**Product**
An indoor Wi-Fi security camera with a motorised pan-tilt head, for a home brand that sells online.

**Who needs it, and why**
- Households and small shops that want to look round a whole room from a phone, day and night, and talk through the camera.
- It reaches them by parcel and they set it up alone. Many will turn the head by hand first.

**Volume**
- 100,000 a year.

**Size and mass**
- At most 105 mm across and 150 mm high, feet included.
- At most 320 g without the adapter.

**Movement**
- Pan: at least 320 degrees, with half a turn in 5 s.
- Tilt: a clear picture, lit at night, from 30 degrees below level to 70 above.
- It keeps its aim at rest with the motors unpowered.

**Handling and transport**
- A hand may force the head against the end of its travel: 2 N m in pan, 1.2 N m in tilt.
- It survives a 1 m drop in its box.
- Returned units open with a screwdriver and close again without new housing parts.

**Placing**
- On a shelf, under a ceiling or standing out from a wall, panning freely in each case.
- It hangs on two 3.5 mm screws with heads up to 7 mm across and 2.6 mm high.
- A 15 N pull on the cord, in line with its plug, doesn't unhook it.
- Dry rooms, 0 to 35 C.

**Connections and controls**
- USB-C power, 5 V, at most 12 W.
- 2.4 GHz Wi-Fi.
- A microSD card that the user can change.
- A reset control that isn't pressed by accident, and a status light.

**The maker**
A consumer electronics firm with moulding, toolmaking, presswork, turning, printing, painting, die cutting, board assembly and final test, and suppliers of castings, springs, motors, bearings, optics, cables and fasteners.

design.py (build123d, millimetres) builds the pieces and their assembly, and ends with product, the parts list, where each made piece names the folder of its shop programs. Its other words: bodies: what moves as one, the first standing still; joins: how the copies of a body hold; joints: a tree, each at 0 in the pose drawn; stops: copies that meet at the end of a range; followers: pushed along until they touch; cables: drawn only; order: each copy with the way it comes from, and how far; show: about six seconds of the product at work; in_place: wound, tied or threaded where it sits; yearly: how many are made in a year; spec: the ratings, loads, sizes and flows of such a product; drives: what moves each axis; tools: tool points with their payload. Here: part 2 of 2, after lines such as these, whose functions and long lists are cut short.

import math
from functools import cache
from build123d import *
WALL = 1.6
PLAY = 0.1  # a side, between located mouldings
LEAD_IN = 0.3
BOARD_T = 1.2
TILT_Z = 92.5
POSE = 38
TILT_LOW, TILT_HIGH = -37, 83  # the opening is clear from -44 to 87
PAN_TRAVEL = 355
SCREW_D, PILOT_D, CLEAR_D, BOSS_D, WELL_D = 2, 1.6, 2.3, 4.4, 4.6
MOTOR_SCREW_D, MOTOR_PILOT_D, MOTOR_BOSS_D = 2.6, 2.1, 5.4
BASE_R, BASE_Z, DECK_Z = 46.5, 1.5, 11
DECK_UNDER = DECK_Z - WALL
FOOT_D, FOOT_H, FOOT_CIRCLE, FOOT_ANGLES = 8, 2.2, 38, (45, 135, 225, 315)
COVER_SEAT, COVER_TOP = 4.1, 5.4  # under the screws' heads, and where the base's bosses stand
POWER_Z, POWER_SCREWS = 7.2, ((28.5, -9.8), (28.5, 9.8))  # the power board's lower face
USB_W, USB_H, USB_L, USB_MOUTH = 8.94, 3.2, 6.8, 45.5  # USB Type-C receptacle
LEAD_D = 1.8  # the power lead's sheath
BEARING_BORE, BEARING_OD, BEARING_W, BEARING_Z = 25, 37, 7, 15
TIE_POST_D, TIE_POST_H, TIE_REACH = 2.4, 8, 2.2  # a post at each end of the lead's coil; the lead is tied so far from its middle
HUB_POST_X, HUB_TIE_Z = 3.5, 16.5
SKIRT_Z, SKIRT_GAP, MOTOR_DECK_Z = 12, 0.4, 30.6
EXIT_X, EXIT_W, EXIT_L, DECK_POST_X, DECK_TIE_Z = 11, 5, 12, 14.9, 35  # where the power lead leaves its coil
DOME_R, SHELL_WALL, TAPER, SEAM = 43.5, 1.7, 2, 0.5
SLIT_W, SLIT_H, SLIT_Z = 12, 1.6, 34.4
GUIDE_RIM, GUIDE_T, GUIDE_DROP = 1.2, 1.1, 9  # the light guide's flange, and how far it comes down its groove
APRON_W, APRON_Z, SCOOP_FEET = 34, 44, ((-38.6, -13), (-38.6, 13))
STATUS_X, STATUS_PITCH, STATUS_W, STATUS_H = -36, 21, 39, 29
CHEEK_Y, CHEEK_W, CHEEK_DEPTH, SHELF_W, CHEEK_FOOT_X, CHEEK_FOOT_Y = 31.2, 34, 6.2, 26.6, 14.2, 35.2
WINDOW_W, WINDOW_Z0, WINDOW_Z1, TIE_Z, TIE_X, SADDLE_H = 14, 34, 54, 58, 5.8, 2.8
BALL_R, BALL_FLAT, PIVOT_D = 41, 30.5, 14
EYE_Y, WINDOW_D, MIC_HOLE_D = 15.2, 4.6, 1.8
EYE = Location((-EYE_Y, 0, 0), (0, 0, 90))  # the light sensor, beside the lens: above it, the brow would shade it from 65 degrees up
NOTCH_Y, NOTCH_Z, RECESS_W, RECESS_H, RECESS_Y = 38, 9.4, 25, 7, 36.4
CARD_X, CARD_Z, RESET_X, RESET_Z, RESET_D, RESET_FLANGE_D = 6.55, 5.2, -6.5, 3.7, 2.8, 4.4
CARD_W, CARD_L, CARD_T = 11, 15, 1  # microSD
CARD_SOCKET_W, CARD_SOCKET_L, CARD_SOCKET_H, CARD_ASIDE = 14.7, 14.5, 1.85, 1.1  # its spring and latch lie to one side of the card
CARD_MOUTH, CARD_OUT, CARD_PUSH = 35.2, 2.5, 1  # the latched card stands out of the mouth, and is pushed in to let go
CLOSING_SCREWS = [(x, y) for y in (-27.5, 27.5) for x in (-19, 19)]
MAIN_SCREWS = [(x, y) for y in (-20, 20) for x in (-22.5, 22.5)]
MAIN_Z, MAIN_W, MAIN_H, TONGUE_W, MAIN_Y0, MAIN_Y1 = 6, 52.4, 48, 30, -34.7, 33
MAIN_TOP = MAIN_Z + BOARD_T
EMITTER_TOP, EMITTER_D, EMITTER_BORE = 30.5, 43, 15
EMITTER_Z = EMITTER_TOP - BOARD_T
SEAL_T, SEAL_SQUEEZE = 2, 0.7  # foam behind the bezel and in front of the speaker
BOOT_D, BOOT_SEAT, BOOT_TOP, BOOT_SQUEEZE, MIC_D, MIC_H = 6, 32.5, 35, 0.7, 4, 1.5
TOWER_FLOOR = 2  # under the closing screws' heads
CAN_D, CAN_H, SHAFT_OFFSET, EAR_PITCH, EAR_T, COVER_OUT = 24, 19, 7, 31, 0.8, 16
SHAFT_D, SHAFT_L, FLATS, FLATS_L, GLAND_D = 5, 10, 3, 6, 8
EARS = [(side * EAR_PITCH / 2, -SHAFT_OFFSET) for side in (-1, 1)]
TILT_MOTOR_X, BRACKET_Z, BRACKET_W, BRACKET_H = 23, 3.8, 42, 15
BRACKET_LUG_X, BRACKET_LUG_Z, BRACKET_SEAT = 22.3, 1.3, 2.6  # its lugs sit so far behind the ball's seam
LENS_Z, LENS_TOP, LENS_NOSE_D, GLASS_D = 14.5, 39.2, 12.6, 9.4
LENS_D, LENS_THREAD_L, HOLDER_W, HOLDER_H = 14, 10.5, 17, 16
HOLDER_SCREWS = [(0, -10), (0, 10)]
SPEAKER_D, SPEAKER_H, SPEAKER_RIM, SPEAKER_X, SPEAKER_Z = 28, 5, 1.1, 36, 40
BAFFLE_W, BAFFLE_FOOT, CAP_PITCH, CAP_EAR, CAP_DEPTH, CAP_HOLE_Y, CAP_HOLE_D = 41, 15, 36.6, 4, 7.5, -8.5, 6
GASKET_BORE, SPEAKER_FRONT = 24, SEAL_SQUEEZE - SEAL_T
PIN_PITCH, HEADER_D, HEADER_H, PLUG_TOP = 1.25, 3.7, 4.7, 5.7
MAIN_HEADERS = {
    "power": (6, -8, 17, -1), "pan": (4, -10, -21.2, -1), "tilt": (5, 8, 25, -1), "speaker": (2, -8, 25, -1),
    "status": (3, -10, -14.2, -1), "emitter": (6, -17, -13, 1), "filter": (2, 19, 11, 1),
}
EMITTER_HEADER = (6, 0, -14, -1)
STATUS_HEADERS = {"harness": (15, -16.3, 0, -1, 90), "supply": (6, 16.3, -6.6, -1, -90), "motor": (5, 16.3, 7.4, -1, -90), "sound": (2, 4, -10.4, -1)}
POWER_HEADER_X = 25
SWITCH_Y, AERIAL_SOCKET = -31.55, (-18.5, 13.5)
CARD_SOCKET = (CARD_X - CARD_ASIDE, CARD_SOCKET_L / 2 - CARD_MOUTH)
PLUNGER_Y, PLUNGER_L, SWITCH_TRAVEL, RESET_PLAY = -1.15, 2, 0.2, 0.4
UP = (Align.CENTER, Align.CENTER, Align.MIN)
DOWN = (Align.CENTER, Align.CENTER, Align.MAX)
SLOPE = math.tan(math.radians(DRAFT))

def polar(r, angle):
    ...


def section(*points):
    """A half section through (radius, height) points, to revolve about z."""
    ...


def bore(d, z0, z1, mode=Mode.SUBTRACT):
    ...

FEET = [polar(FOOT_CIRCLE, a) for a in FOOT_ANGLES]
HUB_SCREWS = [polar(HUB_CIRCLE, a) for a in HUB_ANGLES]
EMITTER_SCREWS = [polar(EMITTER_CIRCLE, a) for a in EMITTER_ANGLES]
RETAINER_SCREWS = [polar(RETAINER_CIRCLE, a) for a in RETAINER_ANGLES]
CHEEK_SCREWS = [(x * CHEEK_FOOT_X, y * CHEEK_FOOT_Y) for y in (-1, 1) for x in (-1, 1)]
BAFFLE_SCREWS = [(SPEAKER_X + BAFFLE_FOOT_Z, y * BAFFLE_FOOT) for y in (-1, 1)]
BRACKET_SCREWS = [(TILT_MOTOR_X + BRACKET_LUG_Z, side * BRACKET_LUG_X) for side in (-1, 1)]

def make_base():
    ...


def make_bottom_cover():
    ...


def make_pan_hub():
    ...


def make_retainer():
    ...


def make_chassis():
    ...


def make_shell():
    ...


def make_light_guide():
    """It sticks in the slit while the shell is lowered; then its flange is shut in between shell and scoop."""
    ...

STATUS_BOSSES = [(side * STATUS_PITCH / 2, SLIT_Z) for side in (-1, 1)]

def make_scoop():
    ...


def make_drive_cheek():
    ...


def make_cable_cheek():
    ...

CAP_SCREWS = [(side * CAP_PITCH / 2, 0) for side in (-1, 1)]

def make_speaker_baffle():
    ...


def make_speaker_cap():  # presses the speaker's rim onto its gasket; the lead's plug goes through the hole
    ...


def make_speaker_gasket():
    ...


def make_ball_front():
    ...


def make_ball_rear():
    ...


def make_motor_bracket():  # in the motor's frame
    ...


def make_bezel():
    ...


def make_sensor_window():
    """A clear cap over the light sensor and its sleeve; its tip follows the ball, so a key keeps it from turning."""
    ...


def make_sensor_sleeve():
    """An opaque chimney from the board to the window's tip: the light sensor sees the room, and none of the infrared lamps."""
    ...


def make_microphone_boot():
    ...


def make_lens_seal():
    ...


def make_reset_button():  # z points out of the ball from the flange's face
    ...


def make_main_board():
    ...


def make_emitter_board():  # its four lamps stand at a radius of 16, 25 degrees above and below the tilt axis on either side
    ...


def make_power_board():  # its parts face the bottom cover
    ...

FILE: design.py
@cache
def make_status_board():  # also the junction where the body's leads meet the ball's harness
    with BuildPart() as board:
        with BuildSketch():
            RectangleRounded(STATUS_W, STATUS_H, 1)
        extrude(amount=BOARD_T)
        with GridLocations(STATUS_PITCH, 0, 2, 1):
            bore(2.2, 0, BOARD_T)
    return board.part


# ---------------------------------------------------------------- bought parts

@cache
def make_screw(d, length):
    head, high = round(1.9 * d, 1), 0.83 * d
    with BuildPart() as screw:
        revolve(section((0, -length), (0.1 * d, -length), (d / 2, 0.8 * d - length), (d / 2, 0), (head / 2, 0), (head / 2, 0.48 * d), (0.65 * d, high), (0, high)), Axis.Z)
        with Locations((0, 0, high)):
            Box(d, 0.25 * d, 0.45 * d, align=DOWN, mode=Mode.SUBTRACT)
            Box(0.25 * d, d, 0.45 * d, align=DOWN, mode=Mode.SUBTRACT)
    return screw.part


@cache
def make_bearing_ring(d0, d1):
    with BuildPart() as ring:
        Cylinder(d1 / 2, BEARING_W, align=UP)
        bore(d0, 0, BEARING_W)
        chamfer(ring.edges().filter_by(GeomType.CIRCLE), 0.3)
    return ring.part


@cache
def make_foot():
    with BuildPart() as foot:
        Cone(FOOT_D / 2 - 0.5, FOOT_D / 2, FOOT_H, align=UP)
        fillet(foot.edges().group_by(Axis.Z)[0], 0.7)
    return foot.part


@cache
def make_motor_can():
    """The ears' face lies on z = 0, and the shaft turns about z."""
    with BuildPart() as can:
        with Locations((0, -SHAFT_OFFSET, 0)):
            Cylinder(CAN_D / 2, CAN_H, align=DOWN)
        fillet(can.edges().group_by(Axis.Z)[0], 0.8)
        with BuildSketch():
            with Locations((0, -SHAFT_OFFSET)):
                SlotCenterToCenter(EAR_PITCH, 7)
        extrude(amount=-EAR_T)
        Cylinder(GLAND_D / 2, 1.5, align=UP)
        with Locations(*EARS):
            bore(3, -EAR_T, 0)
        bore(SHAFT_D + 0.1, -5.6, 1.5)
    return can.part


@cache
def make_motor_cover():
    with BuildPart() as cover:
        with Locations((0, -SHAFT_OFFSET - COVER_OUT, 1 - CAN_H)):
            Box(13, COVER_OUT, CAN_H - 2.5, align=(Align.CENTER, Align.MIN, Align.MIN))
        fillet(cover.edges().filter_by(Axis.Z), 1)
        with Locations((0, -SHAFT_OFFSET)):
            bore(CAN_D, -CAN_H, 0)
    return cover.part


@cache
def make_motor_shaft():
    with BuildPart() as shaft:
        bore(SHAFT_D, -5.5, SHAFT_L, Mode.ADD)
        chamfer(shaft.edges().group_by(Axis.Z)[-1], LEAD_IN)
        with Locations((0, -FLATS / 2 - 1, SHAFT_L), (0, FLATS / 2 + 1, SHAFT_L)):
            Box(SHAFT_D, 2, FLATS_L, align=DOWN, mode=Mode.SUBTRACT)
    return shaft.part


@cache
def make_lens_barrel():
    top, r, nose = LENS_TOP - LENS_Z, LENS_D / 2, LENS_NOSE_D / 2
    with BuildPart() as barrel:
        revolve(section(
            (3.5, 0), (6, 0), (6, LENS_THREAD_L), (r - 0.5, LENS_THREAD_L), (r, LENS_THREAD_L + 0.5), (r, top - 3), (nose, top - 2.3), (nose, top), (nose - 0.4, top), (nose - 0.4, top - 0.2),
            (GLASS_D / 2, top - 0.5), (GLASS_D / 2, top - 1), (GLASS_D / 2 + 0.6, top - 1), (GLASS_D / 2 + 0.6, top - 2.5), (3.5, top - 2.5)), Axis.Z)
    return barrel.part


@cache
def make_lens_glass():
    top, r = LENS_TOP - LENS_Z, GLASS_D / 2
    with BuildPart() as glass:
        with BuildSketch(Plane.XZ):
            with BuildLine():
                Polyline((0, top), (0, 1), (3.5, 1), (3.5, top - 2.5), (r + 0.6, top - 2.5), (r + 0.6, top - 1), (r, top - 1), (r, top - 0.7))
                TangentArc((0, top), (r, top - 0.7), tangent=(1, 0))
            make_face()
        revolve(axis=Axis.Z)
    return glass.part


@cache
def make_lens_holder():
    """M12 x 0.5 holder with the day and night filter and its solenoid; it stands over the image sensor."""
    with BuildPart() as holder:
        Box(HOLDER_W, HOLDER_W, 6.5, align=UP)
        with BuildSketch():
            SlotCenterToCenter(HOLDER_SCREWS[1][1] * 2, 4.4, rotation=90)
        extrude(amount=5)
        with Locations((HOLDER_W / 2 + 2.5, 0, 0)):
            Box(5, 9, 9, align=UP)
        Cylinder(7.5, HOLDER_H, align=UP)
        Box(14, 14, 3, align=UP, mode=Mode.SUBTRACT)
        Box(8, 7, HOLDER_H, align=UP, mode=Mode.SUBTRACT)
        bore(12, 6, HOLDER_H)
        with Locations(*HOLDER_SCREWS):
            bore(PILOT_D, 0, 5)
    return holder.part


@cache
def make_microphone():
    with BuildPart() as microphone:
        Cylinder(MIC_D / 2, MIC_H, align=UP)
        bore(2.6, MIC_H, MIC_H + 0.2, Mode.ADD)
    return microphone.part


@cache
def make_speaker_basket():
    r = SPEAKER_D / 2
    with BuildPart() as basket:
        revolve(section(
            (0, -2.6), (10, -2.6), (r - 2.8, -0.6), (r - 2, -0.6), (r - 2, 0), (r, 0), (r, -SPEAKER_RIM), (r - 2.3, -SPEAKER_RIM), (10.4, -3.1),
            (6.75, -3.1), (6.75, -SPEAKER_H), (0, -SPEAKER_H)), Axis.Z)
        with Locations((0, CAP_HOLE_Y, -3.1)):  # solder tags
            Box(5, 3, 0.7, align=DOWN)
    return basket.part


@cache
def make_speaker_cone():
    r = SPEAKER_D / 2 - 2
    with BuildPart() as cone:
        line = [(0, -1), (3, -1.3), (5, -2), (r - 2.5, -0.6), (r, -0.6)]
        revolve(section(*line, *[(x, z + 0.25) for x, z in reversed(line)]), Axis.Z)
    return cone.part


def header_w(ways):
    return (ways - 1) * PIN_PITCH + 3


@cache
def make_header(ways):
    with BuildPart() as header:
        Box(header_w(ways), HEADER_D, HEADER_H, align=UP)
        Box(header_w(ways) + 3.4, 2.2, 0.4, align=UP)  # solder tabs
        with Locations((0, 0, HEADER_H)):
            Box(header_w(ways) - 1.2, HEADER_D - 1.2, 3.2, align=DOWN, mode=Mode.SUBTRACT)
            with Locations((0, HEADER_D / 2, 0)):  # keyway
                Box(1, 2, 3.2, align=DOWN, mode=Mode.SUBTRACT)
    return header.part


@cache
def make_plug(ways):
    with BuildPart() as plug:
        with Locations((0, 0, HEADER_H)):
            Box(header_w(ways) - 1.2, HEADER_D - 1.16, 3.2, align=DOWN)  # 0.04 tight in its header
            Box(header_w(ways), HEADER_D - 0.6, PLUG_TOP - HEADER_H, align=UP)
            with Locations((0, HEADER_D / 2 - 0.6, 0)):  # key
                Box(0.9, 1, 3, align=DOWN)
    return plug.part


SIDE_ENTRY = Plane((HEADER_H / 2, 0, HEADER_D / 2), x_dir=(0, -1, 0), z_dir=(-1, 0, 0)).location


@cache
def make_side_header(ways):
    """The same header lying down, with its mouth toward -x."""
    with BuildPart() as header:
        with Locations(SIDE_ENTRY):
            Box(header_w(ways), HEADER_D, HEADER_H, align=UP)
            with Locations((0, 0, HEADER_H)):
                Box(header_w(ways) - 1.2, HEADER_D - 1.2, 3.2, align=DOWN, mode=Mode.SUBTRACT)
                with Locations((0, HEADER_D / 2, 0)):
                    Box(1, 2, 3.2, align=DOWN, mode=Mode.SUBTRACT)
    return header.part


@cache
def make_usb_socket():
    """USB Type-C receptacle, mouth 8.34 x 2.56, toward +x."""
    with BuildPart() as socket:
        with BuildSketch(Plane.YZ):
            with Locations((0, USB_H / 2)):
                RectangleRounded(USB_W, USB_H, 1.3)
        extrude(amount=-USB_L)
        with BuildSketch(Plane.YZ):
            with Locations((0, USB_H / 2)):
                RectangleRounded(8.34, 2.56, 1.1)
        extrude(amount=-6.2, mode=Mode.SUBTRACT)
        with Locations((-6.2, 0, USB_H / 2)):
            Box(4.5, 6.7, 0.7, align=(Align.MIN, Align.CENTER, Align.CENTER))
    return socket.part


@cache
def make_card_socket():
    """Push-push microSD socket, with its flared mouth toward -y; the card springs 4 mm further out when it is let go."""
    with BuildPart() as socket:
        Box(CARD_SOCKET_W, CARD_SOCKET_L, CARD_SOCKET_H, align=UP)
        with BuildSketch(Plane.XZ.offset(CARD_SOCKET_L / 2)):
            with Locations((-CARD_ASIDE, MAIN_Z - CARD_Z)):
                Rectangle(CARD_W + 2 * PLAY, CARD_T)
        extrude(amount=CARD_OUT - CARD_L - CARD_PUSH, mode=Mode.SUBTRACT)
        chamfer(socket.faces().sort_by(Axis.Y)[0].inner_wires().edges(), 0.2)
    return socket.part


@cache
def make_reset_switch():
    with BuildPart() as switch:
        Box(3.5, 2.9, 1.35, align=UP)
        with Locations((0, PLUNGER_Y + SWITCH_TRAVEL, 0.7)):
            Box(1.8, PLUNGER_L, 0.9, mode=Mode.SUBTRACT)
    return switch.part


@cache
def make_reset_plunger():
    with BuildPart() as plunger:
        with Locations((0, PLUNGER_Y, 0.7)):
            Box(1.7, PLUNGER_L, 0.8)
    return plunger.part


@cache
def make_aerial_socket():
    """U.FL receptacle with the aerial's plug on it."""
    with BuildPart() as socket:
        Box(2.6, 2.6, 0.4, align=UP)
        Cylinder(1.1, 2.3, align=UP)
    return socket.part


@cache
def make_aerial():
    with BuildPart() as foil:
        with BuildSketch():
            RectangleRounded(26, 9, 1)
        extrude(amount=0.2)
    return foil.part


@cache
def make_cable_tie():
    """Round the harness and through the cable cheek, in that cheek's frame."""
    with BuildPart() as tie:
        with BuildSketch(Plane.XZ):
            with Locations((0, 3.2)):
                RectangleRounded(2 * TIE_X + 1, 8.4, 1.2)
                Rectangle(2 * TIE_X - 1, 6.4, mode=Mode.SUBTRACT)
        extrude(amount=1.25, both=True)
        with Locations((3.5, 0, -0.5)):
            Box(4.2, 4.2, 3.4, align=DOWN)
    return tie.part


@cache
def make_lead_tie():
    """Round a post at the origin and the power lead beside it, toward +x."""
    r = TIE_POST_D / 2 + 0.05
    with BuildPart() as tie:
        with BuildSketch():
            with Locations(((TIE_REACH + LEAD_D / 2 - r) / 2, 0)):
                SlotOverall(TIE_REACH + LEAD_D / 2 + r + 2, 2 * r + 2)
                SlotOverall(TIE_REACH + LEAD_D / 2 + r, 2 * r, mode=Mode.SUBTRACT)
        extrude(amount=1.25, both=True)
        with Locations((-r - 0.3, 0, 0)):
            Box(3.4, 4.2, 4.2, align=(Align.MAX, Align.CENTER, Align.CENTER))
    return tie.part


# ---------------------------------------------------------------- places

def frame(origin, x_dir, z_dir):
    return Plane(origin, x_dir=x_dir, z_dir=z_dir).location


def on_board(x, y, side, turn=0):
    """A part's place on a board's top (1) or underside (-1)."""
    return (Location((x, y, BOARD_T)) if side > 0 else Location((x, y, 0), (0, 180, 0))) * Rotation(0, 0, turn)


def from_below(places, z):
    return [Location((x, y, z), (180, 0, 0)) for x, y in places]


AHEAD, RISE = polar(1, POSE)
HEAD = frame((0, 0, TILT_Z), (0, -1, 0), (-AHEAD, 0, RISE))
MAIN = HEAD * Location((0, 0, MAIN_Z))
EMITTER = HEAD * Location((0, 0, EMITTER_Z))
POWER = Location((0, 0, POWER_Z + BOARD_T), (180, 0, 0))
STATUS = frame((STATUS_X + BOARD_T, 0, SLIT_Z), (0, -1, 0), (-1, 0, 0))
SPEAKER = frame((SPEAKER_X, 0, SPEAKER_Z), (0, 1, 0), (1, 0, 0))
DRIVE_CHEEK = frame((0, -CHEEK_Y, TILT_Z), (1, 0, 0), (0, -1, 0))
CABLE_CHEEK = frame((0, CHEEK_Y, TILT_Z), (-1, 0, 0), (0, 1, 0))
PAN_MOTOR = frame((0, 0, MOTOR_DECK_Z), (0, 1, 0), (0, 0, -1))
TILT_MOTOR = HEAD * frame((TILT_MOTOR_X, 0, 0), (0, 1, 0), (1, 0, 0))
AERIAL_Z = -17
AERIAL = HEAD * frame((WALL - BALL_FLAT - AERIAL_Z * SLOPE, 0, AERIAL_Z), (0, 1, 0), (1, 0, SLOPE))
SOCKET = {name: MAIN * on_board(*place[1:]) for name, place in MAIN_HEADERS.items()}
SOCKET["ring"] = EMITTER * on_board(*EMITTER_HEADER[1:])
SOCKET.update({name: STATUS * on_board(*place[1:]) for name, place in STATUS_HEADERS.items()})
SOCKET["inlet"] = POWER * on_board(POWER_HEADER_X, 0, 1) * SIDE_ENTRY

if __name__ == "__main__":
    usual, long, motor_screw = make_screw(SCREW_D, 6), make_screw(SCREW_D, 8), make_screw(MOTOR_SCREW_D, 6)
    assembly = Compound(children=[
        Location() * make_base(),  # Base-1
        Location() * make_bottom_cover(),  # Bottom cover-1
        *[Location(place) * make_foot() for place in FEET],  # Foot
        Location() * make_pan_hub(),  # Pan hub-1
        Location((0, 0, BEARING_Z)) * make_bearing_ring(BEARING_BORE, 28.8),  # Bearing inner ring-1
        Location((0, 0, BEARING_Z)) * make_bearing_ring(28.9, BEARING_OD),  # Bearing outer ring-1
        POWER * make_power_board(),  # Power board-1
        POWER * on_board(USB_MOUTH, 0, 1) * make_usb_socket(),  # USB socket-1
        POWER * on_board(POWER_HEADER_X, 0, 1) * make_side_header(6),  # Side header-1
        Location() * make_chassis(),  # Chassis-1
        Location() * make_retainer(),  # Retainer-1
        Location() * make_shell(),  # Shell-1
        Location() * make_light_guide(),  # Light guide-1
        Location() * make_scoop(),  # Scoop-1
        STATUS * make_status_board(),  # Status board-1
        DRIVE_CHEEK * make_drive_cheek(),  # Drive cheek-1
        CABLE_CHEEK * make_cable_cheek(),  # Cable cheek-1
        CABLE_CHEEK * Location((0, TIE_Z - TILT_Z, 0)) * make_cable_tie(),  # Cable tie-1
        *[place * make_lead_tie() for place in (Location((HUB_POST_X, 0, HUB_TIE_Z)), Location((DECK_POST_X, 0, DECK_TIE_Z), (0, 0, 180)))],  # Lead tie
        SPEAKER * make_speaker_baffle(),  # Speaker baffle-1
        SPEAKER * Location((0, 0, SEAL_SQUEEZE / 2 - SEAL_T)) * make_speaker_gasket(),  # Speaker gasket-1
        SPEAKER * Location((0, 0, SPEAKER_FRONT)) * make_speaker_basket(),  # Speaker-1
        SPEAKER * Location((0, 0, SPEAKER_FRONT)) * make_speaker_cone(),  # Speaker cone-1
        SPEAKER * make_speaker_cap(),  # Speaker cap-1
        *[place * make_motor_can() for place in (PAN_MOTOR, TILT_MOTOR)],  # Motor
        *[place * make_motor_cover() for place in (PAN_MOTOR, TILT_MOTOR)],  # Motor cover
        *[place * make_motor_shaft() for place in (PAN_MOTOR, DRIVE_CHEEK * Location((0, 0, TILT_MOTOR_X - CHEEK_Y)))],  # Motor shaft
        HEAD * make_ball_front(),  # Ball front-1
        HEAD * make_ball_rear(),  # Ball rear-1
        TILT_MOTOR * make_motor_bracket(),  # Motor bracket-1
        HEAD * make_bezel(),  # Bezel-1
        HEAD * EYE * make_sensor_window(),  # Sensor window-1
        HEAD * EYE * make_sensor_sleeve(),  # Sensor sleeve-1
        HEAD * Location((0, -EYE_Y, 0)) * make_microphone_boot(),  # Microphone boot-1
        HEAD * Location((0, 0, EMITTER_TOP)) * make_lens_seal(),  # Lens seal-1
        HEAD * frame((RESET_X, 1.4 - RECESS_Y, RESET_Z), (1, 0, 0), (0, -1, 0)) * make_reset_button(),  # Reset button-1
        EMITTER * make_emitter_board(),  # Emitter board-1
        EMITTER * on_board(0, -EYE_Y, 1) * make_microphone(),  # Microphone-1
        MAIN * make_main_board(),  # Main board-1
        MAIN * on_board(0, 0, 1) * make_lens_holder(),  # Lens holder-1
        HEAD * Location((0, 0, LENS_Z)) * make_lens_barrel(),  # Lens-1
        HEAD * Location((0, 0, LENS_Z)) * make_lens_glass(),  # Lens glass-1
        MAIN * on_board(*CARD_SOCKET, -1) * make_card_socket(),  # Card socket-1
        MAIN * on_board(RESET_X, SWITCH_Y, -1) * make_reset_switch(),  # Reset switch-1
        MAIN * on_board(RESET_X, SWITCH_Y, -1) * make_reset_plunger(),  # Reset plunger-1
        MAIN * on_board(*AERIAL_SOCKET, -1) * make_aerial_socket(),  # Aerial socket-1
        AERIAL * make_aerial(),  # Aerial-1
        *[SOCKET[name] * make_header(2) for name in ("speaker", "filter", "sound")],  # Header 2-way
        SOCKET["status"] * make_header(3),  # Header 3-way-1
        SOCKET["pan"] * make_header(4),  # Header 4-way-1
        *[SOCKET[name] * make_header(5) for name in ("tilt", "motor")],  # Header 5-way
        *[SOCKET[name] * make_header(6) for name in ("emitter", "ring", "power", "supply")],  # Header 6-way
        SOCKET["harness"] * make_header(15),  # Header 15-way-1
        *[SOCKET[name] * make_plug(2) for name in ("speaker", "filter", "sound")],  # Plug 2-way
        SOCKET["status"] * make_plug(3),  # Plug 3-way-1
        SOCKET["pan"] * make_plug(4),  # Plug 4-way-1
        *[SOCKET[name] * make_plug(5) for name in ("tilt", "motor")],  # Plug 5-way
        *[SOCKET[name] * make_plug(6) for name in ("emitter", "ring", "power", "supply", "inlet")],  # Plug 6-way
        SOCKET["harness"] * make_plug(15),  # Plug 15-way-1
        *[place * usual for place in from_below(FEET, COVER_SEAT)],  # Screw 2x6
        *[place * usual for place in from_below(RETAINER_SCREWS, BEARING_Z - WALL)],  # Screw 2x6
        *[place * usual for place in from_below([*SCOOP_FEET, *BAFFLE_SCREWS, *CHEEK_SCREWS], BEARING_Z)],  # Screw 2x6
        *[SPEAKER * place * usual for place in from_below(CAP_SCREWS, -CAP_EAR - WALL)],  # Screw 2x6
        *[MAIN * place * usual for place in from_below(MAIN_SCREWS, 0)],  # Screw 2x6
        *[EMITTER * place * usual for place in from_below(EMITTER_SCREWS, 0)],  # Screw 2x6
        *[MAIN * place * usual for place in from_below(HOLDER_SCREWS, 0)],  # Screw 2x6
        *[STATUS * place * usual for place in from_below([(x, 0) for x, _ in STATUS_BOSSES], 0)],  # Screw 2x6
        *[place * usual for place in from_below(POWER_SCREWS, POWER_Z)],  # Screw 2x6
        *[HEAD * Location((x, y, WALL - BRACKET_SEAT)) * usual for x, y in BRACKET_SCREWS],  # Screw 2x6
        *[place * long for place in from_below(HUB_SCREWS, DECK_UNDER)],  # Screw 2x8
        *[HEAD * place * long for place in from_below(CLOSING_SCREWS, -TOWER_FLOOR)],  # Screw 2x8
        *[motor * place * motor_screw for motor in (PAN_MOTOR, TILT_MOTOR) for place in from_below(EARS, -EAR_T)],  # Motor screw
    ])


# ---------------------------------------------------------------- cables

def numbers(vector):
    return [round(v, 3) for v in Vector(vector)]


def spot(place, *point):
    return (place * Location(point)).position


def cable(d, finish, *corners):
    """A cable through (body, point) corners, each of them rounded to 3.2 diameters."""
    points = [Vector(point) for _, point in corners]
    ways = [(b - a).normalized() for a, b in zip(points, points[1:])]
    through = [[corners[0][0], numbers(points[0]), numbers(ways[0])]]
    for (body, _), point, before, after in zip(corners[1:], points[1:], ways, ways[1:]):
        reach = 3.2 * d * math.tan(math.radians(before.get_angle(after) / 2))
        through += [[body, numbers(point - before * reach), numbers(before)], [body, numbers(point + after * reach), numbers(after)]]
    return {"d": d, "finish": finish, "through": through + [[corners[-1][0], numbers(points[-1]), numbers(ways[-1])]]}


def plug_end(body, name, out, aside=0):
    """The back of a plug, and the corner that lies so far out from it."""
    return [(body, spot(SOCKET[name], aside, 0, z)) for z in (PLUG_TOP, PLUG_TOP + out)]


def in_head(*points):
    return [("head", spot(HEAD, *point)) for point in points]


def in_body(*points):
    return [("body", point) for point in points]


HARNESS_Y = CHEEK_Y + WALL + SADDLE_H + 1


def harness(pin, x, name, depth, aside=0):
    """A strand from the status board's plug, out through the cable cheek's window, up its channel, in through its trunnion and on to the main board."""
    start = plug_end("body", "harness", 4.5, (pin - 8) * PIN_PITCH)
    z = start[0][1].Z
    rise = [(-14, 22, z), (x, 22, z), (x, HARNESS_Y, WINDOW_Z1 - 1), (x, HARNESS_Y, TILT_Z)]
    across, back = x * RISE, -x * AHEAD
    return start + in_body(*rise) + in_head((-21.5, across, back), (-10, across, -depth)) + plug_end("head", name, depth, aside)[::-1]


COIL_TURNS, COIL_R, COIL_Z, COIL_RAMP, COIL_STEP = 3, 7.8, 25.6, 4.1, 45

def power_lead():
    """From the inlet board up beside the pan shaft, round a flat coil under the motor, and on to the status board.
    The coil is heat-set and tied at both ends. Its 3 turns at a mean radius of 10 open to 2.5 at 12 and close to 3.5 at 8.6;
    its room is three leads high and runs from radius 4.1 to 14.3."""
    inner, outer, whole, ease = HUB_POST_X + TIE_REACH, DECK_POST_X - TIE_REACH, 360 * COIL_TURNS, 2.4
    riser = [(inner, 0, POWER_Z - HEADER_D / 2), (inner, 0, COIL_Z - COIL_RAMP), (inner, COIL_RAMP, COIL_Z), (inner - ease, COIL_RAMP + ease, COIL_Z)]
    first = cable(LEAD_D, "red plastic", plug_end("base", "inlet", 0)[0], *[("base", point) for point in riser])
    coil = []
    for angle in range(3 * COIL_STEP, whole - COIL_STEP, COIL_STEP):
        r = COIL_R + (outer - COIL_R) * angle / whole
        coil.append(["base" if angle < whole / 2 else "body", numbers((*polar(r, angle), COIL_Z)), numbers((*polar(1, angle + 88), 0))])
    end = plug_end("body", "supply", 6)[::-1]
    ramp = [(outer - ease, -COIL_RAMP - ease, COIL_Z), (outer, -COIL_RAMP, COIL_Z), (outer, 0, COIL_Z + COIL_RAMP)]
    rest = cable(LEAD_D, "red plastic", *in_body(*ramp, (outer, 0, DECK_TIE_Z + 9), (10, -23, DECK_TIE_Z + 3), (-13, -23, end[0][1].Z)), *end)
    return {**first, "through": first["through"] + coil + rest["through"]}


def pan_lead(aside, rise):
    """From the pan motor's cover round a loop to the status board."""
    start = spot(PAN_MOTOR, *LEAD_OUT) + (0, 0, rise)
    end = plug_end("body", "motor", 13, aside)[::-1]
    return in_body(start, start - (7, 0, 0), (start.X - 7, rise - 29, start.Z + 4), (end[0][1].X, rise - 29, end[0][1].Z)) + end


def speaker_lead(side):
    start = spot(SPEAKER, side * 0.7, CAP_HOLE_Y, SPEAKER_FRONT - 3.8)
    return in_body(start, start - (7.5 + side / 2, 0, 0), (21 - side / 2, side / 2 - 24, 22.5), (-23 + side / 2, side / 2 - 24, 22.5)) + plug_end("body", "sound", 5 + side / 2, side * PIN_PITCH / 2)[::-1]


def tilt_lead(aside, rise):
    """From the tilt motor's cover round a loop in the ball's rear half to the main board."""
    start = spot(TILT_MOTOR, *LEAD_OUT) + (0, -rise, 0)
    return [("head", start), *in_head((8 + rise, 0, -32), (-1, -17 - rise, -28), (-13 - rise, -3, -29))] + plug_end("head", "tilt", 26 - 2 * rise, aside)[::-1]


PAIR = ((-1, "red plastic"), (1, "black plastic"))
LEAD_OUT = (0, -SHAFT_OFFSET - COVER_OUT, 4 - CAN_H)  # where a motor's leads leave its cover
COMMON_ASIDE, PHASES_ASIDE = -2 * PIN_PITCH, PIN_PITCH / 2  # either motor's plug has the common on pin 1 and the phases on pins 2 to 5

# Supply rails
#   5 V, 2.4 A from the wall adapter: USB socket, 3 A fuse on the power board, power lead to the status board, harness to the main board.
#     With everything on: motors 0.95 A (two phases each), electronics 0.33, emitters 0.22, speaker 0.22, filter solenoid 0.13; 1.85 A in all,
#     and 2.26 A at the speaker's crests. Each pole takes three 1 A pins and three 30 AWG wires.
#   3.3 V, 0.35 A (step-down U2): processor's ports, flash, card, Wi-Fi module, status lamps.
#   1.0 V, 0.3 A (step-down U3): processor's core.  1.8 V (U4), 0.05 A from the 3.3 V: memory and image sensor.
#   2.8 V (U5), 0.05 A from the 3.3 V, the quiet rail: image sensor, light sensor and, through a filter, the microphone's bias.
# Loads
#   Pan motor, 2 x 0.24 A: switches Q6 to Q9 with clamp diodes (0.5 A each); its five-wire lead plugs into the status board.
#   Tilt motor, 2 x 0.24 A: switches Q2 to Q5 with clamp diodes, five-wire lead inside the ball.
#     Coils are off at rest, and a patrol runs each motor for a quarter of the time at most: 0.45 W, or 15 K on its can.
#   Speaker, 8 ohm: amplifier U6; its two wires plug into the status board.  Filter solenoid, 0.13 A: bridge U7, two-wire lead.
#   Emitters, 0.22 A, switched by Q1; light sensor and microphone to the processor's analogue inputs: six-wire lead.
#   Status lamps: two of the processor's ports.  Aerial: coaxial lead to the Wi-Fi module.
#   There is no brake, encoder, fan or stop button: each axis finds its stop at power-up and then counts steps.
# The 15-wire harness carries power, pan motor, speaker and lamps through the trunnion.
# The leads of emitter board, tilt motor and aerial each lie in a service loop, so that they are plugged in with the parts 50 mm apart.
CABLES = [
    power_lead(),
    cable(1.9, "blue plastic", *pan_lead(PHASES_ASIDE, 0)),  # four phases
    cable(0.9, "red plastic", *pan_lead(COMMON_ASIDE, 2)),  # their common
    *[cable(0.9, finish, *speaker_lead(side)) for side, finish in PAIR],
    *[cable(0.9, finish, *harness(1.5 + side / 2, 3 - side / 2, "speaker", 15 - side / 2, side * PIN_PITCH / 2)) for side, finish in PAIR],
    cable(2, "red plastic", *harness(5.5, 0.6, "power", 10)),
    cable(1.9, "blue plastic", *harness(10.5, -1.7, "pan", 15)),
    cable(1.5, "yellow plastic", *harness(14, -3.6, "status", 9)),
    cable(1.9, "blue plastic", *tilt_lead(PHASES_ASIDE, 0)),
    cable(0.9, "red plastic", *tilt_lead(COMMON_ASIDE, 2)),
    cable(1.6, "white plastic", *plug_end("head", "emitter", 8), *in_head((-25, 10, 21), (-15, 19, 19), (-11, -6, 17.5)), *plug_end("head", "ring", 6)[::-1]),
    *[cable(0.7, finish, *plug_end("head", "filter", 8, side * PIN_PITCH / 2), *in_head((11 + side / 2, 2, 21), (11 + side / 2, 2, MAIN_TOP + 9))) for side, finish in PAIR],
    cable(1.1, "grey plastic", *in_head(
        (AERIAL_SOCKET[0] - 1.1, AERIAL_SOCKET[1], MAIN_Z - 1.6), (-25, AERIAL_SOCKET[1], MAIN_Z - 1.6), (-23, 17, -20), (-19, -19, -23), (-27.6, -19, -14), (-27.8, -5, AERIAL_Z))),
]


# ---------------------------------------------------------------- product

def copies(name, first, last):
    return [f"{name}-{n}" for n in range(first, last + 1)]


def made(name, material, finish):
    return {name: {"folder": name.lower().replace(" ", "_"), "material": material, "finish": finish}}


def bought(what, material, finish, grams, **more):
    return {"bought": what, "material": material, "finish": finish, "grams": grams, **more}


def put(names, way, travel):
    return {"put": [names] if isinstance(names, str) else names, "from": numbers(way), "travel": travel}


STEPPER = "geared stepper motor 24BYJ48, 5 V, 21 ohm, 1:64, 90 mN m"
LENS = "board lens M12 x 0.5, 4 mm, F1.2, 14 x 25 mm"
SWITCH = "tactile switch 3.5 x 2.9, side push, 1.6 N"
LOUDSPEAKER = "small loudspeaker 28 x 5, 8 ohm, 1 W"
ABOVE, BELOW, FORWARD, BEHIND, BALL_UP = Vector(0, 0, 1), Vector(0, 0, -1), Vector(-AHEAD, 0, RISE), Vector(AHEAD, 0, -RISE), Vector(RISE, 0, AHEAD)
HEADER_COPY = {
    "speaker": "2-way-1", "filter": "2-way-2", "sound": "2-way-3", "status": "3-way-1", "pan": "4-way-1", "tilt": "5-way-1",
    "motor": "5-way-2", "emitter": "6-way-1", "ring": "6-way-2", "power": "6-way-3", "supply": "6-way-4", "harness": "15-way-1",
}
JUNCTION = [HEADER_COPY[name] for name in STATUS_HEADERS]
WAYS = (2, 3, 4, 5, 6, 15)
UNDERNEATH = [HEADER_COPY[name] for name, place in MAIN_HEADERS.items() if place[3] < 0]
ON_TOP = [HEADER_COPY[name] for name, place in MAIN_HEADERS.items() if place[3] > 0]
PAN_SHAFT, TILT_SHAFT = "Motor shaft-1", "Motor shaft-2"

product = {
    "name": "Pan-tilt Wi-Fi security camera",
    "yearly": 100000,
    "pieces": {
        **made("Base", "ABS", "white plastic"), **made("Bottom cover", "ABS", "white plastic"), **made("Pan hub", "acetal (POM)", "white plastic"),
        **made("Chassis", "ABS", "white plastic"), **made("Retainer", "acetal (POM)", "white plastic"), **made("Shell", "ABS", "white plastic"),
        **made("Scoop", "ABS", "white plastic"), **made("Light guide", "PC", "#6f7b7b plastic"),
        **made("Drive cheek", "ABS", "black plastic"), **made("Cable cheek", "ABS", "black plastic"),
        **made("Speaker baffle", "ABS", "black plastic"), **made("Speaker cap", "ABS", "black plastic"), **made("Speaker gasket", "foam", "black foam"),
        **made("Ball front", "PC", "#1c2026 plastic"),  # an infrared-passing grade
        **made("Ball rear", "ABS", "#1c2026 plastic"), **made("Motor bracket", "ABS", "black plastic"), **made("Bezel", "ABS", "#2c3036 plastic"),
        **made("Sensor window", "PC", "clear"), **made("Sensor sleeve", "silicone", "black rubber"),
        **made("Microphone boot", "silicone", "black rubber"), **made("Lens seal", "foam", "black foam"),
        **made("Reset button", "ABS", "#5a6068 plastic"),
        **made("Main board", "FR4", "green"), **made("Emitter board", "FR4", "black"), **made("Power board", "FR4", "green"), **made("Status board", "FR4", "green"),
        "Foot": bought("stick-on rubber bumper foot 8 x 2.2", "rubber", "grey rubber", 0.12),
        "Bearing inner ring": {"bought": "BEARING 6805", "grams": 8},  # balls, cage and shields count with the outer ring
        "Bearing outer ring": {"bought": "BEARING 6805", "grams": 13},
        "Motor": bought(STEPPER, "zinc steel", "zinc steel", 24),
        "Motor cover": bought(STEPPER, "abs", "#e9e4d0 plastic", 1),
        "Motor shaft": bought(STEPPER, "brass", "brass", 2),
        "Lens": bought(LENS, "PC", "black plastic", 2.5, threads=[{"male": True, "d": 12, "pitch": 0.5, "from": [0, 0, LENS_THREAD_L], "to": [0, 0, 0]}]),
        "Lens glass": bought(LENS, "glass", "#43299c plastic", 2),
        "Lens holder": bought("M12 lens holder with day and night filter switch, solenoid 5 V 40 ohm", "PC", "black plastic", 3.5, threads=[{"male": False, "d": 12, "pitch": 0.5, "from": [0, 0, HOLDER_H], "to": [0, 0, 6]}]),
        "Microphone": bought("electret microphone 4 x 1.5, omnidirectional, 2 V 0.5 mA", "aluminium", "aluminium", 0.05),
        "Speaker": bought(LOUDSPEAKER, "zinc steel", "zinc steel", 5.3),
        "Speaker cone": bought(LOUDSPEAKER, "polyester film", "black", 0.16, flexible=True),
        "USB socket": bought("USB Type-C receptacle, 6 pins, 3 A", "stainless steel", "steel", 0.6),
        "Card socket": bought("microSD card socket, push-push, 14.7 x 14.5 x 1.85", "stainless steel", "steel", 0.6),
        "Reset switch": bought(SWITCH, "steel", "steel", 0.05),
        "Reset plunger": bought(SWITCH, "PA6", "black plastic", 0.003),
        "Aerial socket": bought("U.FL coaxial connector, receptacle and plug", "brass", "brass", 0.05),  # only the receptacle is soldered; the plug snaps on
        "Aerial": bought("self-adhesive foil aerial 26 x 9, 2.4 GHz", "polyimide", "black plastic", 0.2, flexible=True),
        "Cable tie": bought("cable tie 2.5 x 100", "PA6", "white plastic", 0.15, flexible=True),
        "Lead tie": bought("cable tie 2.5 x 60", "PA6", "white plastic", 0.1, flexible=True),
        "Side header": bought("pin header connector 1.25 mm, 6-way, side entry, 1 A a pin", "PA6 with tinned brass", "#e9e4d0 plastic", 0.15),
        **{f"Header {n}-way": bought(f"pin header connector 1.25 mm, {n}-way, upright, 1 A a pin", "PA6 with tinned brass", "#e9e4d0 plastic", 0.15) for n in WAYS},
        **{f"Plug {n}-way": bought(f"keyed crimp plug 1.25 mm, {n}-way, 1 A a pin", "PA6 with tinned brass", "white plastic", 0.1) for n in WAYS},
        **{f"Screw 2x{n}": {"bought": f"TAPPING 2x{n}"} for n in (6, 8)},
        "Motor screw": {"bought": "TAPPING 2.6x6"},
    },
    "bodies": {
        "base": ["Base-1", "Bottom cover-1", "Pan hub-1", "Lead tie-1", "Bearing inner ring-1", PAN_SHAFT],
        "body": [
            "Chassis-1", "Retainer-1", "Bearing outer ring-1", "Shell-1", "Light guide-1", "Scoop-1", "Status board-1", "Lead tie-2",
            *[f"{part} {copy}" for part in ("Header", "Plug") for copy in JUNCTION],
            "Drive cheek-1", "Cable cheek-1", "Cable tie-1", "Speaker baffle-1", "Speaker gasket-1", "Speaker-1", "Speaker cone-1", "Speaker cap-1", "Motor-1", "Motor cover-1", TILT_SHAFT,
            *copies("Screw 2x6", 5, 17), *copies("Screw 2x6", 26, 27), *copies("Motor screw", 1, 2)],
        "head": [
            "Ball front-1", "Ball rear-1", "Motor bracket-1", "Motor-2", "Motor cover-2", "Bezel-1", "Sensor window-1", "Sensor sleeve-1", "Microphone boot-1", "Lens seal-1",
            "Emitter board-1", "Microphone-1", "Main board-1", "Lens holder-1", "Lens-1", "Lens glass-1", "Card socket-1", "Reset switch-1", "Aerial socket-1", "Aerial-1",
            *[f"{part} {copy}" for part in ("Header", "Plug") for copy in (*UNDERNEATH, *ON_TOP, HEADER_COPY["ring"])],
            *copies("Screw 2x6", 18, 25), *copies("Screw 2x6", 30, 31), *copies("Screw 2x8", 4, 7), *copies("Motor screw", 3, 4)],
        "button": ["Reset button-1"],
        "plunger": ["Reset plunger-1"],
    },
    "joins": [
        *[[foot, "Bottom cover-1", "glue"] for foot in copies("Foot", 1, 4)], ["Aerial-1", "Ball rear-1", "glue"],  # by their own adhesive
        ["Light guide-1", "Shell-1", "press"],  # only to keep it in during assembly
        ["Microphone boot-1", "Microphone-1", "press"],  # stretched by 8%, and squeezed endwise by 13%
        ["Shell-1", "Chassis-1", "snap"],
        [PAN_SHAFT, "Pan hub-1", "press"], [TILT_SHAFT, "Drive cheek-1", "press"],  # on the crush ribs; the flats carry the torque
        ["Cable tie-1", "Cable cheek-1", "tie"], ["Lead tie-1", "Pan hub-1", "tie"], ["Lead tie-2", "Chassis-1", "tie"],
        ["Lens-1", "Lens holder-1", "glue"],  # a drop on the thread, once it is focused
        *[[part, "Main board-1", "solder"] for part in ("Card socket-1", "Reset switch-1", "Aerial socket-1", *[f"Header {copy}" for copy in UNDERNEATH + ON_TOP])],
        *[[part, "Emitter board-1", "solder"] for part in ("Microphone-1", "Header 6-way-2")],
        *[[part, "Power board-1", "solder"] for part in ("USB socket-1", "Side header-1")],
        *[[f"Header {copy}", "Status board-1", "solder"] for copy in JUNCTION],
        # a plug is held by its contacts and its friction lock
        *[[f"Plug {copy}", f"Header {copy}", "press"] for copy in HEADER_COPY.values()], ["Plug 6-way-5", "Side header-1", "press"],
    ],
    "joints": [
        {"name": "pan", "type": "hinge", "on": "base", "moves": "body", "at": [0, 0, BEARING_Z + BEARING_W / 2], "axis": [0, 0, 1], "range": [-PAN_TRAVEL / 2, PAN_TRAVEL / 2]},
        {"name": "tilt", "type": "hinge", "on": "body", "moves": "head", "at": [0, 0, TILT_Z], "axis": [0, 1, 0], "range": [TILT_LOW - POSE, TILT_HIGH - POSE]},
        {"name": "reset", "type": "slide", "on": "head", "moves": "button", "at": numbers(spot(HEAD, RESET_X, -RECESS_Y, RESET_Z)), "axis": numbers(BALL_UP), "range": [0, RESET_PLAY + SWITCH_TRAVEL]},
        {"name": "switch", "type": "slide", "on": "head", "moves": "plunger", "at": numbers(spot(MAIN, RESET_X, SWITCH_Y, -0.7)), "axis": numbers(BALL_UP), "range": [0, SWITCH_TRAVEL]},
    ],
    "followers": [{"joint": "switch", "between": ["Reset plunger-1", "Reset button-1"], "toward": -1}],  # the switch's own dome pushes it back
    "stops": [
        *[{"joint": "pan", "at": side * PAN_TRAVEL / 2, "between": ["Chassis-1", "Base-1"]} for side in (-1, 1)],
        *[{"joint": "tilt", "at": end - POSE, "between": ["Ball rear-1", "Drive cheek-1"]} for end in (TILT_LOW, TILT_HIGH)],
        {"joint": "reset", "at": 0, "between": ["Reset button-1", "Ball front-1"]},
        {"joint": "reset", "at": RESET_PLAY + SWITCH_TRAVEL, "between": ["Reset button-1", "Reset plunger-1"]},
        {"joint": "switch", "at": SWITCH_TRAVEL, "between": ["Reset plunger-1", "Reset switch-1"]},
    ],
    "drives": [  # 500 half steps a second, of 0.088 degrees each; without current the detent holds 0.05 N m, against 0.005 of weight at most
        {"joint": "pan", "by": ["Motor-1", PAN_SHAFT], "rated": 0.09, "peak": 0.09, "speed": 44, "brake": False},
        {"joint": "tilt", "by": ["Motor-2", TILT_SHAFT], "rated": 0.09, "peak": 0.09, "speed": 44, "brake": False},
    ],
    "tools": [{"on": "Lens glass-1", "at": numbers(spot(HEAD, 0, 0, LENS_TOP)), "payload_kg": 0}],
    "cables": CABLES,
    # The plugs are on their leads. The ball closes round its harness, whose 15-way plug then goes end first through the cable cheek's
    # trunnion and window; the power lead's inlet plug goes end first through the slots of chassis, hub and base as these are fitted.
    "order": [
        {"group": "emitter", "steps": [
            {"put": ["Emitter board-1"]}, put("Microphone-1", FORWARD, 10), put("Header 6-way-2", BEHIND, 10),
            put("Microphone boot-1", FORWARD, 10), put("Plug 6-way-2", BEHIND, 10)]},
        {"group": "camera", "steps": [
            {"put": ["Main board-1"]},
            put(["Card socket-1", "Reset switch-1", "Reset plunger-1", "Aerial socket-1", *[f"Header {copy}" for copy in UNDERNEATH]], BEHIND, 10),
            put([f"Header {copy}" for copy in ON_TOP], FORWARD, 10),
            put("Lens holder-1", FORWARD, 20), put(copies("Screw 2x6", 24, 25), BEHIND, 12), put(["Lens-1", "Lens glass-1"], FORWARD, 20),
            put([f"Plug {copy}" for copy in ON_TOP], FORWARD, 10)]},  # the emitter lead's, once that board is screwed in and this one is held beside the ball
        {"group": "tilt drive", "steps": [{"put": ["Motor bracket-1"]}, put(["Motor-2", "Motor cover-2", TILT_SHAFT], (0, 1, 0), 20), put(copies("Motor screw", 3, 4), (0, 1, 0), 25)]},
        {"group": "rear half", "steps": [
            {"put": ["Ball rear-1"]}, {"put": ["Aerial-1"], "path": [[0, -5, 0], numbers(FORWARD * 30)]}, put("@tilt drive", FORWARD, 35),
            put(copies("Screw 2x6", 30, 31), FORWARD, 15)]},
        {"group": "ball", "steps": [
            {"put": ["Ball front-1"]}, put(["Bezel-1", "Sensor window-1"], BEHIND, 45), put(["Lens seal-1", "Sensor sleeve-1"], BEHIND, 45),
            put("@emitter", BEHIND, 45), put(copies("Screw 2x6", 22, 23), BEHIND, 45),
            {"put": ["Reset button-1"], "path": [numbers(BALL_UP * 4), numbers(BEHIND * 15)]},
            put("@camera", BEHIND, 45), put(copies("Screw 2x6", 18, 21), BEHIND, 20), put([f"Plug {copy}" for copy in UNDERNEATH], BEHIND, 12),
            put("@rear half", BEHIND, 20), put(copies("Screw 2x8", 4, 7), BEHIND, 45)]},
        {"group": "yoke", "steps": [{"put": ["@ball"]}, put("Drive cheek-1", (0, -1, 0), 12), put("Cable cheek-1", (0, 1, 0), 12), {"put": ["Cable tie-1"], "in_place": "tied"}]},
        {"group": "lamps", "steps": [{"put": ["Status board-1"]}, put([f"Header {copy}" for copy in JUNCTION], (1, 0, 0), 10)]},
        {"group": "scoop", "steps": [{"put": ["Scoop-1"]}, put("@lamps", (1, 0, 0), 15), put(copies("Screw 2x6", 26, 27), (1, 0, 0), 15)]},
        {"group": "speaker", "steps": [
            {"put": ["Speaker baffle-1"]}, put("Speaker gasket-1", (-1, 0, 0), 12), put(["Speaker-1", "Speaker cone-1"], (-1, 0, 0), 12),
            put("Speaker cap-1", (-1, 0, 0), 15), put(copies("Screw 2x6", 16, 17), (-1, 0, 0), 15)]},
        {"group": "inlet", "steps": [{"put": ["Power board-1"]}, put(["USB socket-1", "Side header-1"], BELOW, 10)]},
        {"group": "cover", "steps": [{"put": ["Shell-1"]}, put("Light guide-1", (1, 0, 0), 10)]},
        {"put": ["Chassis-1"]},
        put(["Motor-1", "Motor cover-1", PAN_SHAFT], ABOVE, 20), put(copies("Motor screw", 1, 2), ABOVE, 25),
        put("@scoop", ABOVE, 40), put("@speaker", ABOVE, 40), put(copies("Screw 2x6", 8, 11), BELOW, 15),
        put([f"Plug {HEADER_COPY[name]}" for name in ("supply", "motor", "sound")], (1, 0, 0), 5), {"put": ["Lead tie-2"], "in_place": "tied"},
        put("@yoke", ABOVE, 80), put(copies("Screw 2x6", 12, 15), BELOW, 15), put(f"Plug {HEADER_COPY['harness']}", (1, 0, 0), 5),
        {"put": ["@cover"], "path": [[0, 0, GUIDE_DROP], [-0.55, 0, 0], [0, 0, 130]]},  # the light guide's flange rides over the scoop's lip
        put("Pan hub-1", BELOW, 25), {"put": ["Lead tie-1"], "in_place": "tied"},
        put(["Bearing inner ring-1", "Bearing outer ring-1"], BELOW, 20),
        put("Retainer-1", BELOW, 15), put(copies("Screw 2x6", 5, 7), BELOW, 15),
        put("Base-1", BELOW, 20), put(copies("Screw 2x8", 1, 3), BELOW, 20),
        {"put": ["@inlet"], "path": [[-3, 0, 0], [0, 0, -15]]}, put(copies("Screw 2x6", 28, 29), BELOW, 15),
        {"put": ["Plug 6-way-5"], "path": [[-5, 0, 0], [0, 0, -15]]},
        put("Bottom cover-1", BELOW, 15), put(copies("Screw 2x6", 1, 4), BELOW, 15), put(copies("Foot", 1, 4), BELOW, 10),
    ],
    "show": [
        {"move": {"tilt": -POSE}, "seconds": 1},
        {"move": {"pan": 100}, "seconds": 2.4},
        {"move": {"pan": 40, "tilt": -60}, "seconds": 1.4},
        {"move": {"pan": -20, "tilt": 15}, "seconds": 1.8},
        {"move": {"pan": 0, "tilt": 0}, "seconds": 0.6},
    ],
    "spec": {
        "size": [2 * BASE_R, 2 * BASE_R, TILT_Z + DOME_R],
        "grams": 265,
        "volts": 5, "watts": 12,
        "loads": [{"joint": "pan", "newton_metres": 2}, {"joint": "tilt", "newton_metres": 1.2}],  # a hand forces each axis against its stop; the motors give 0.09
    },
}
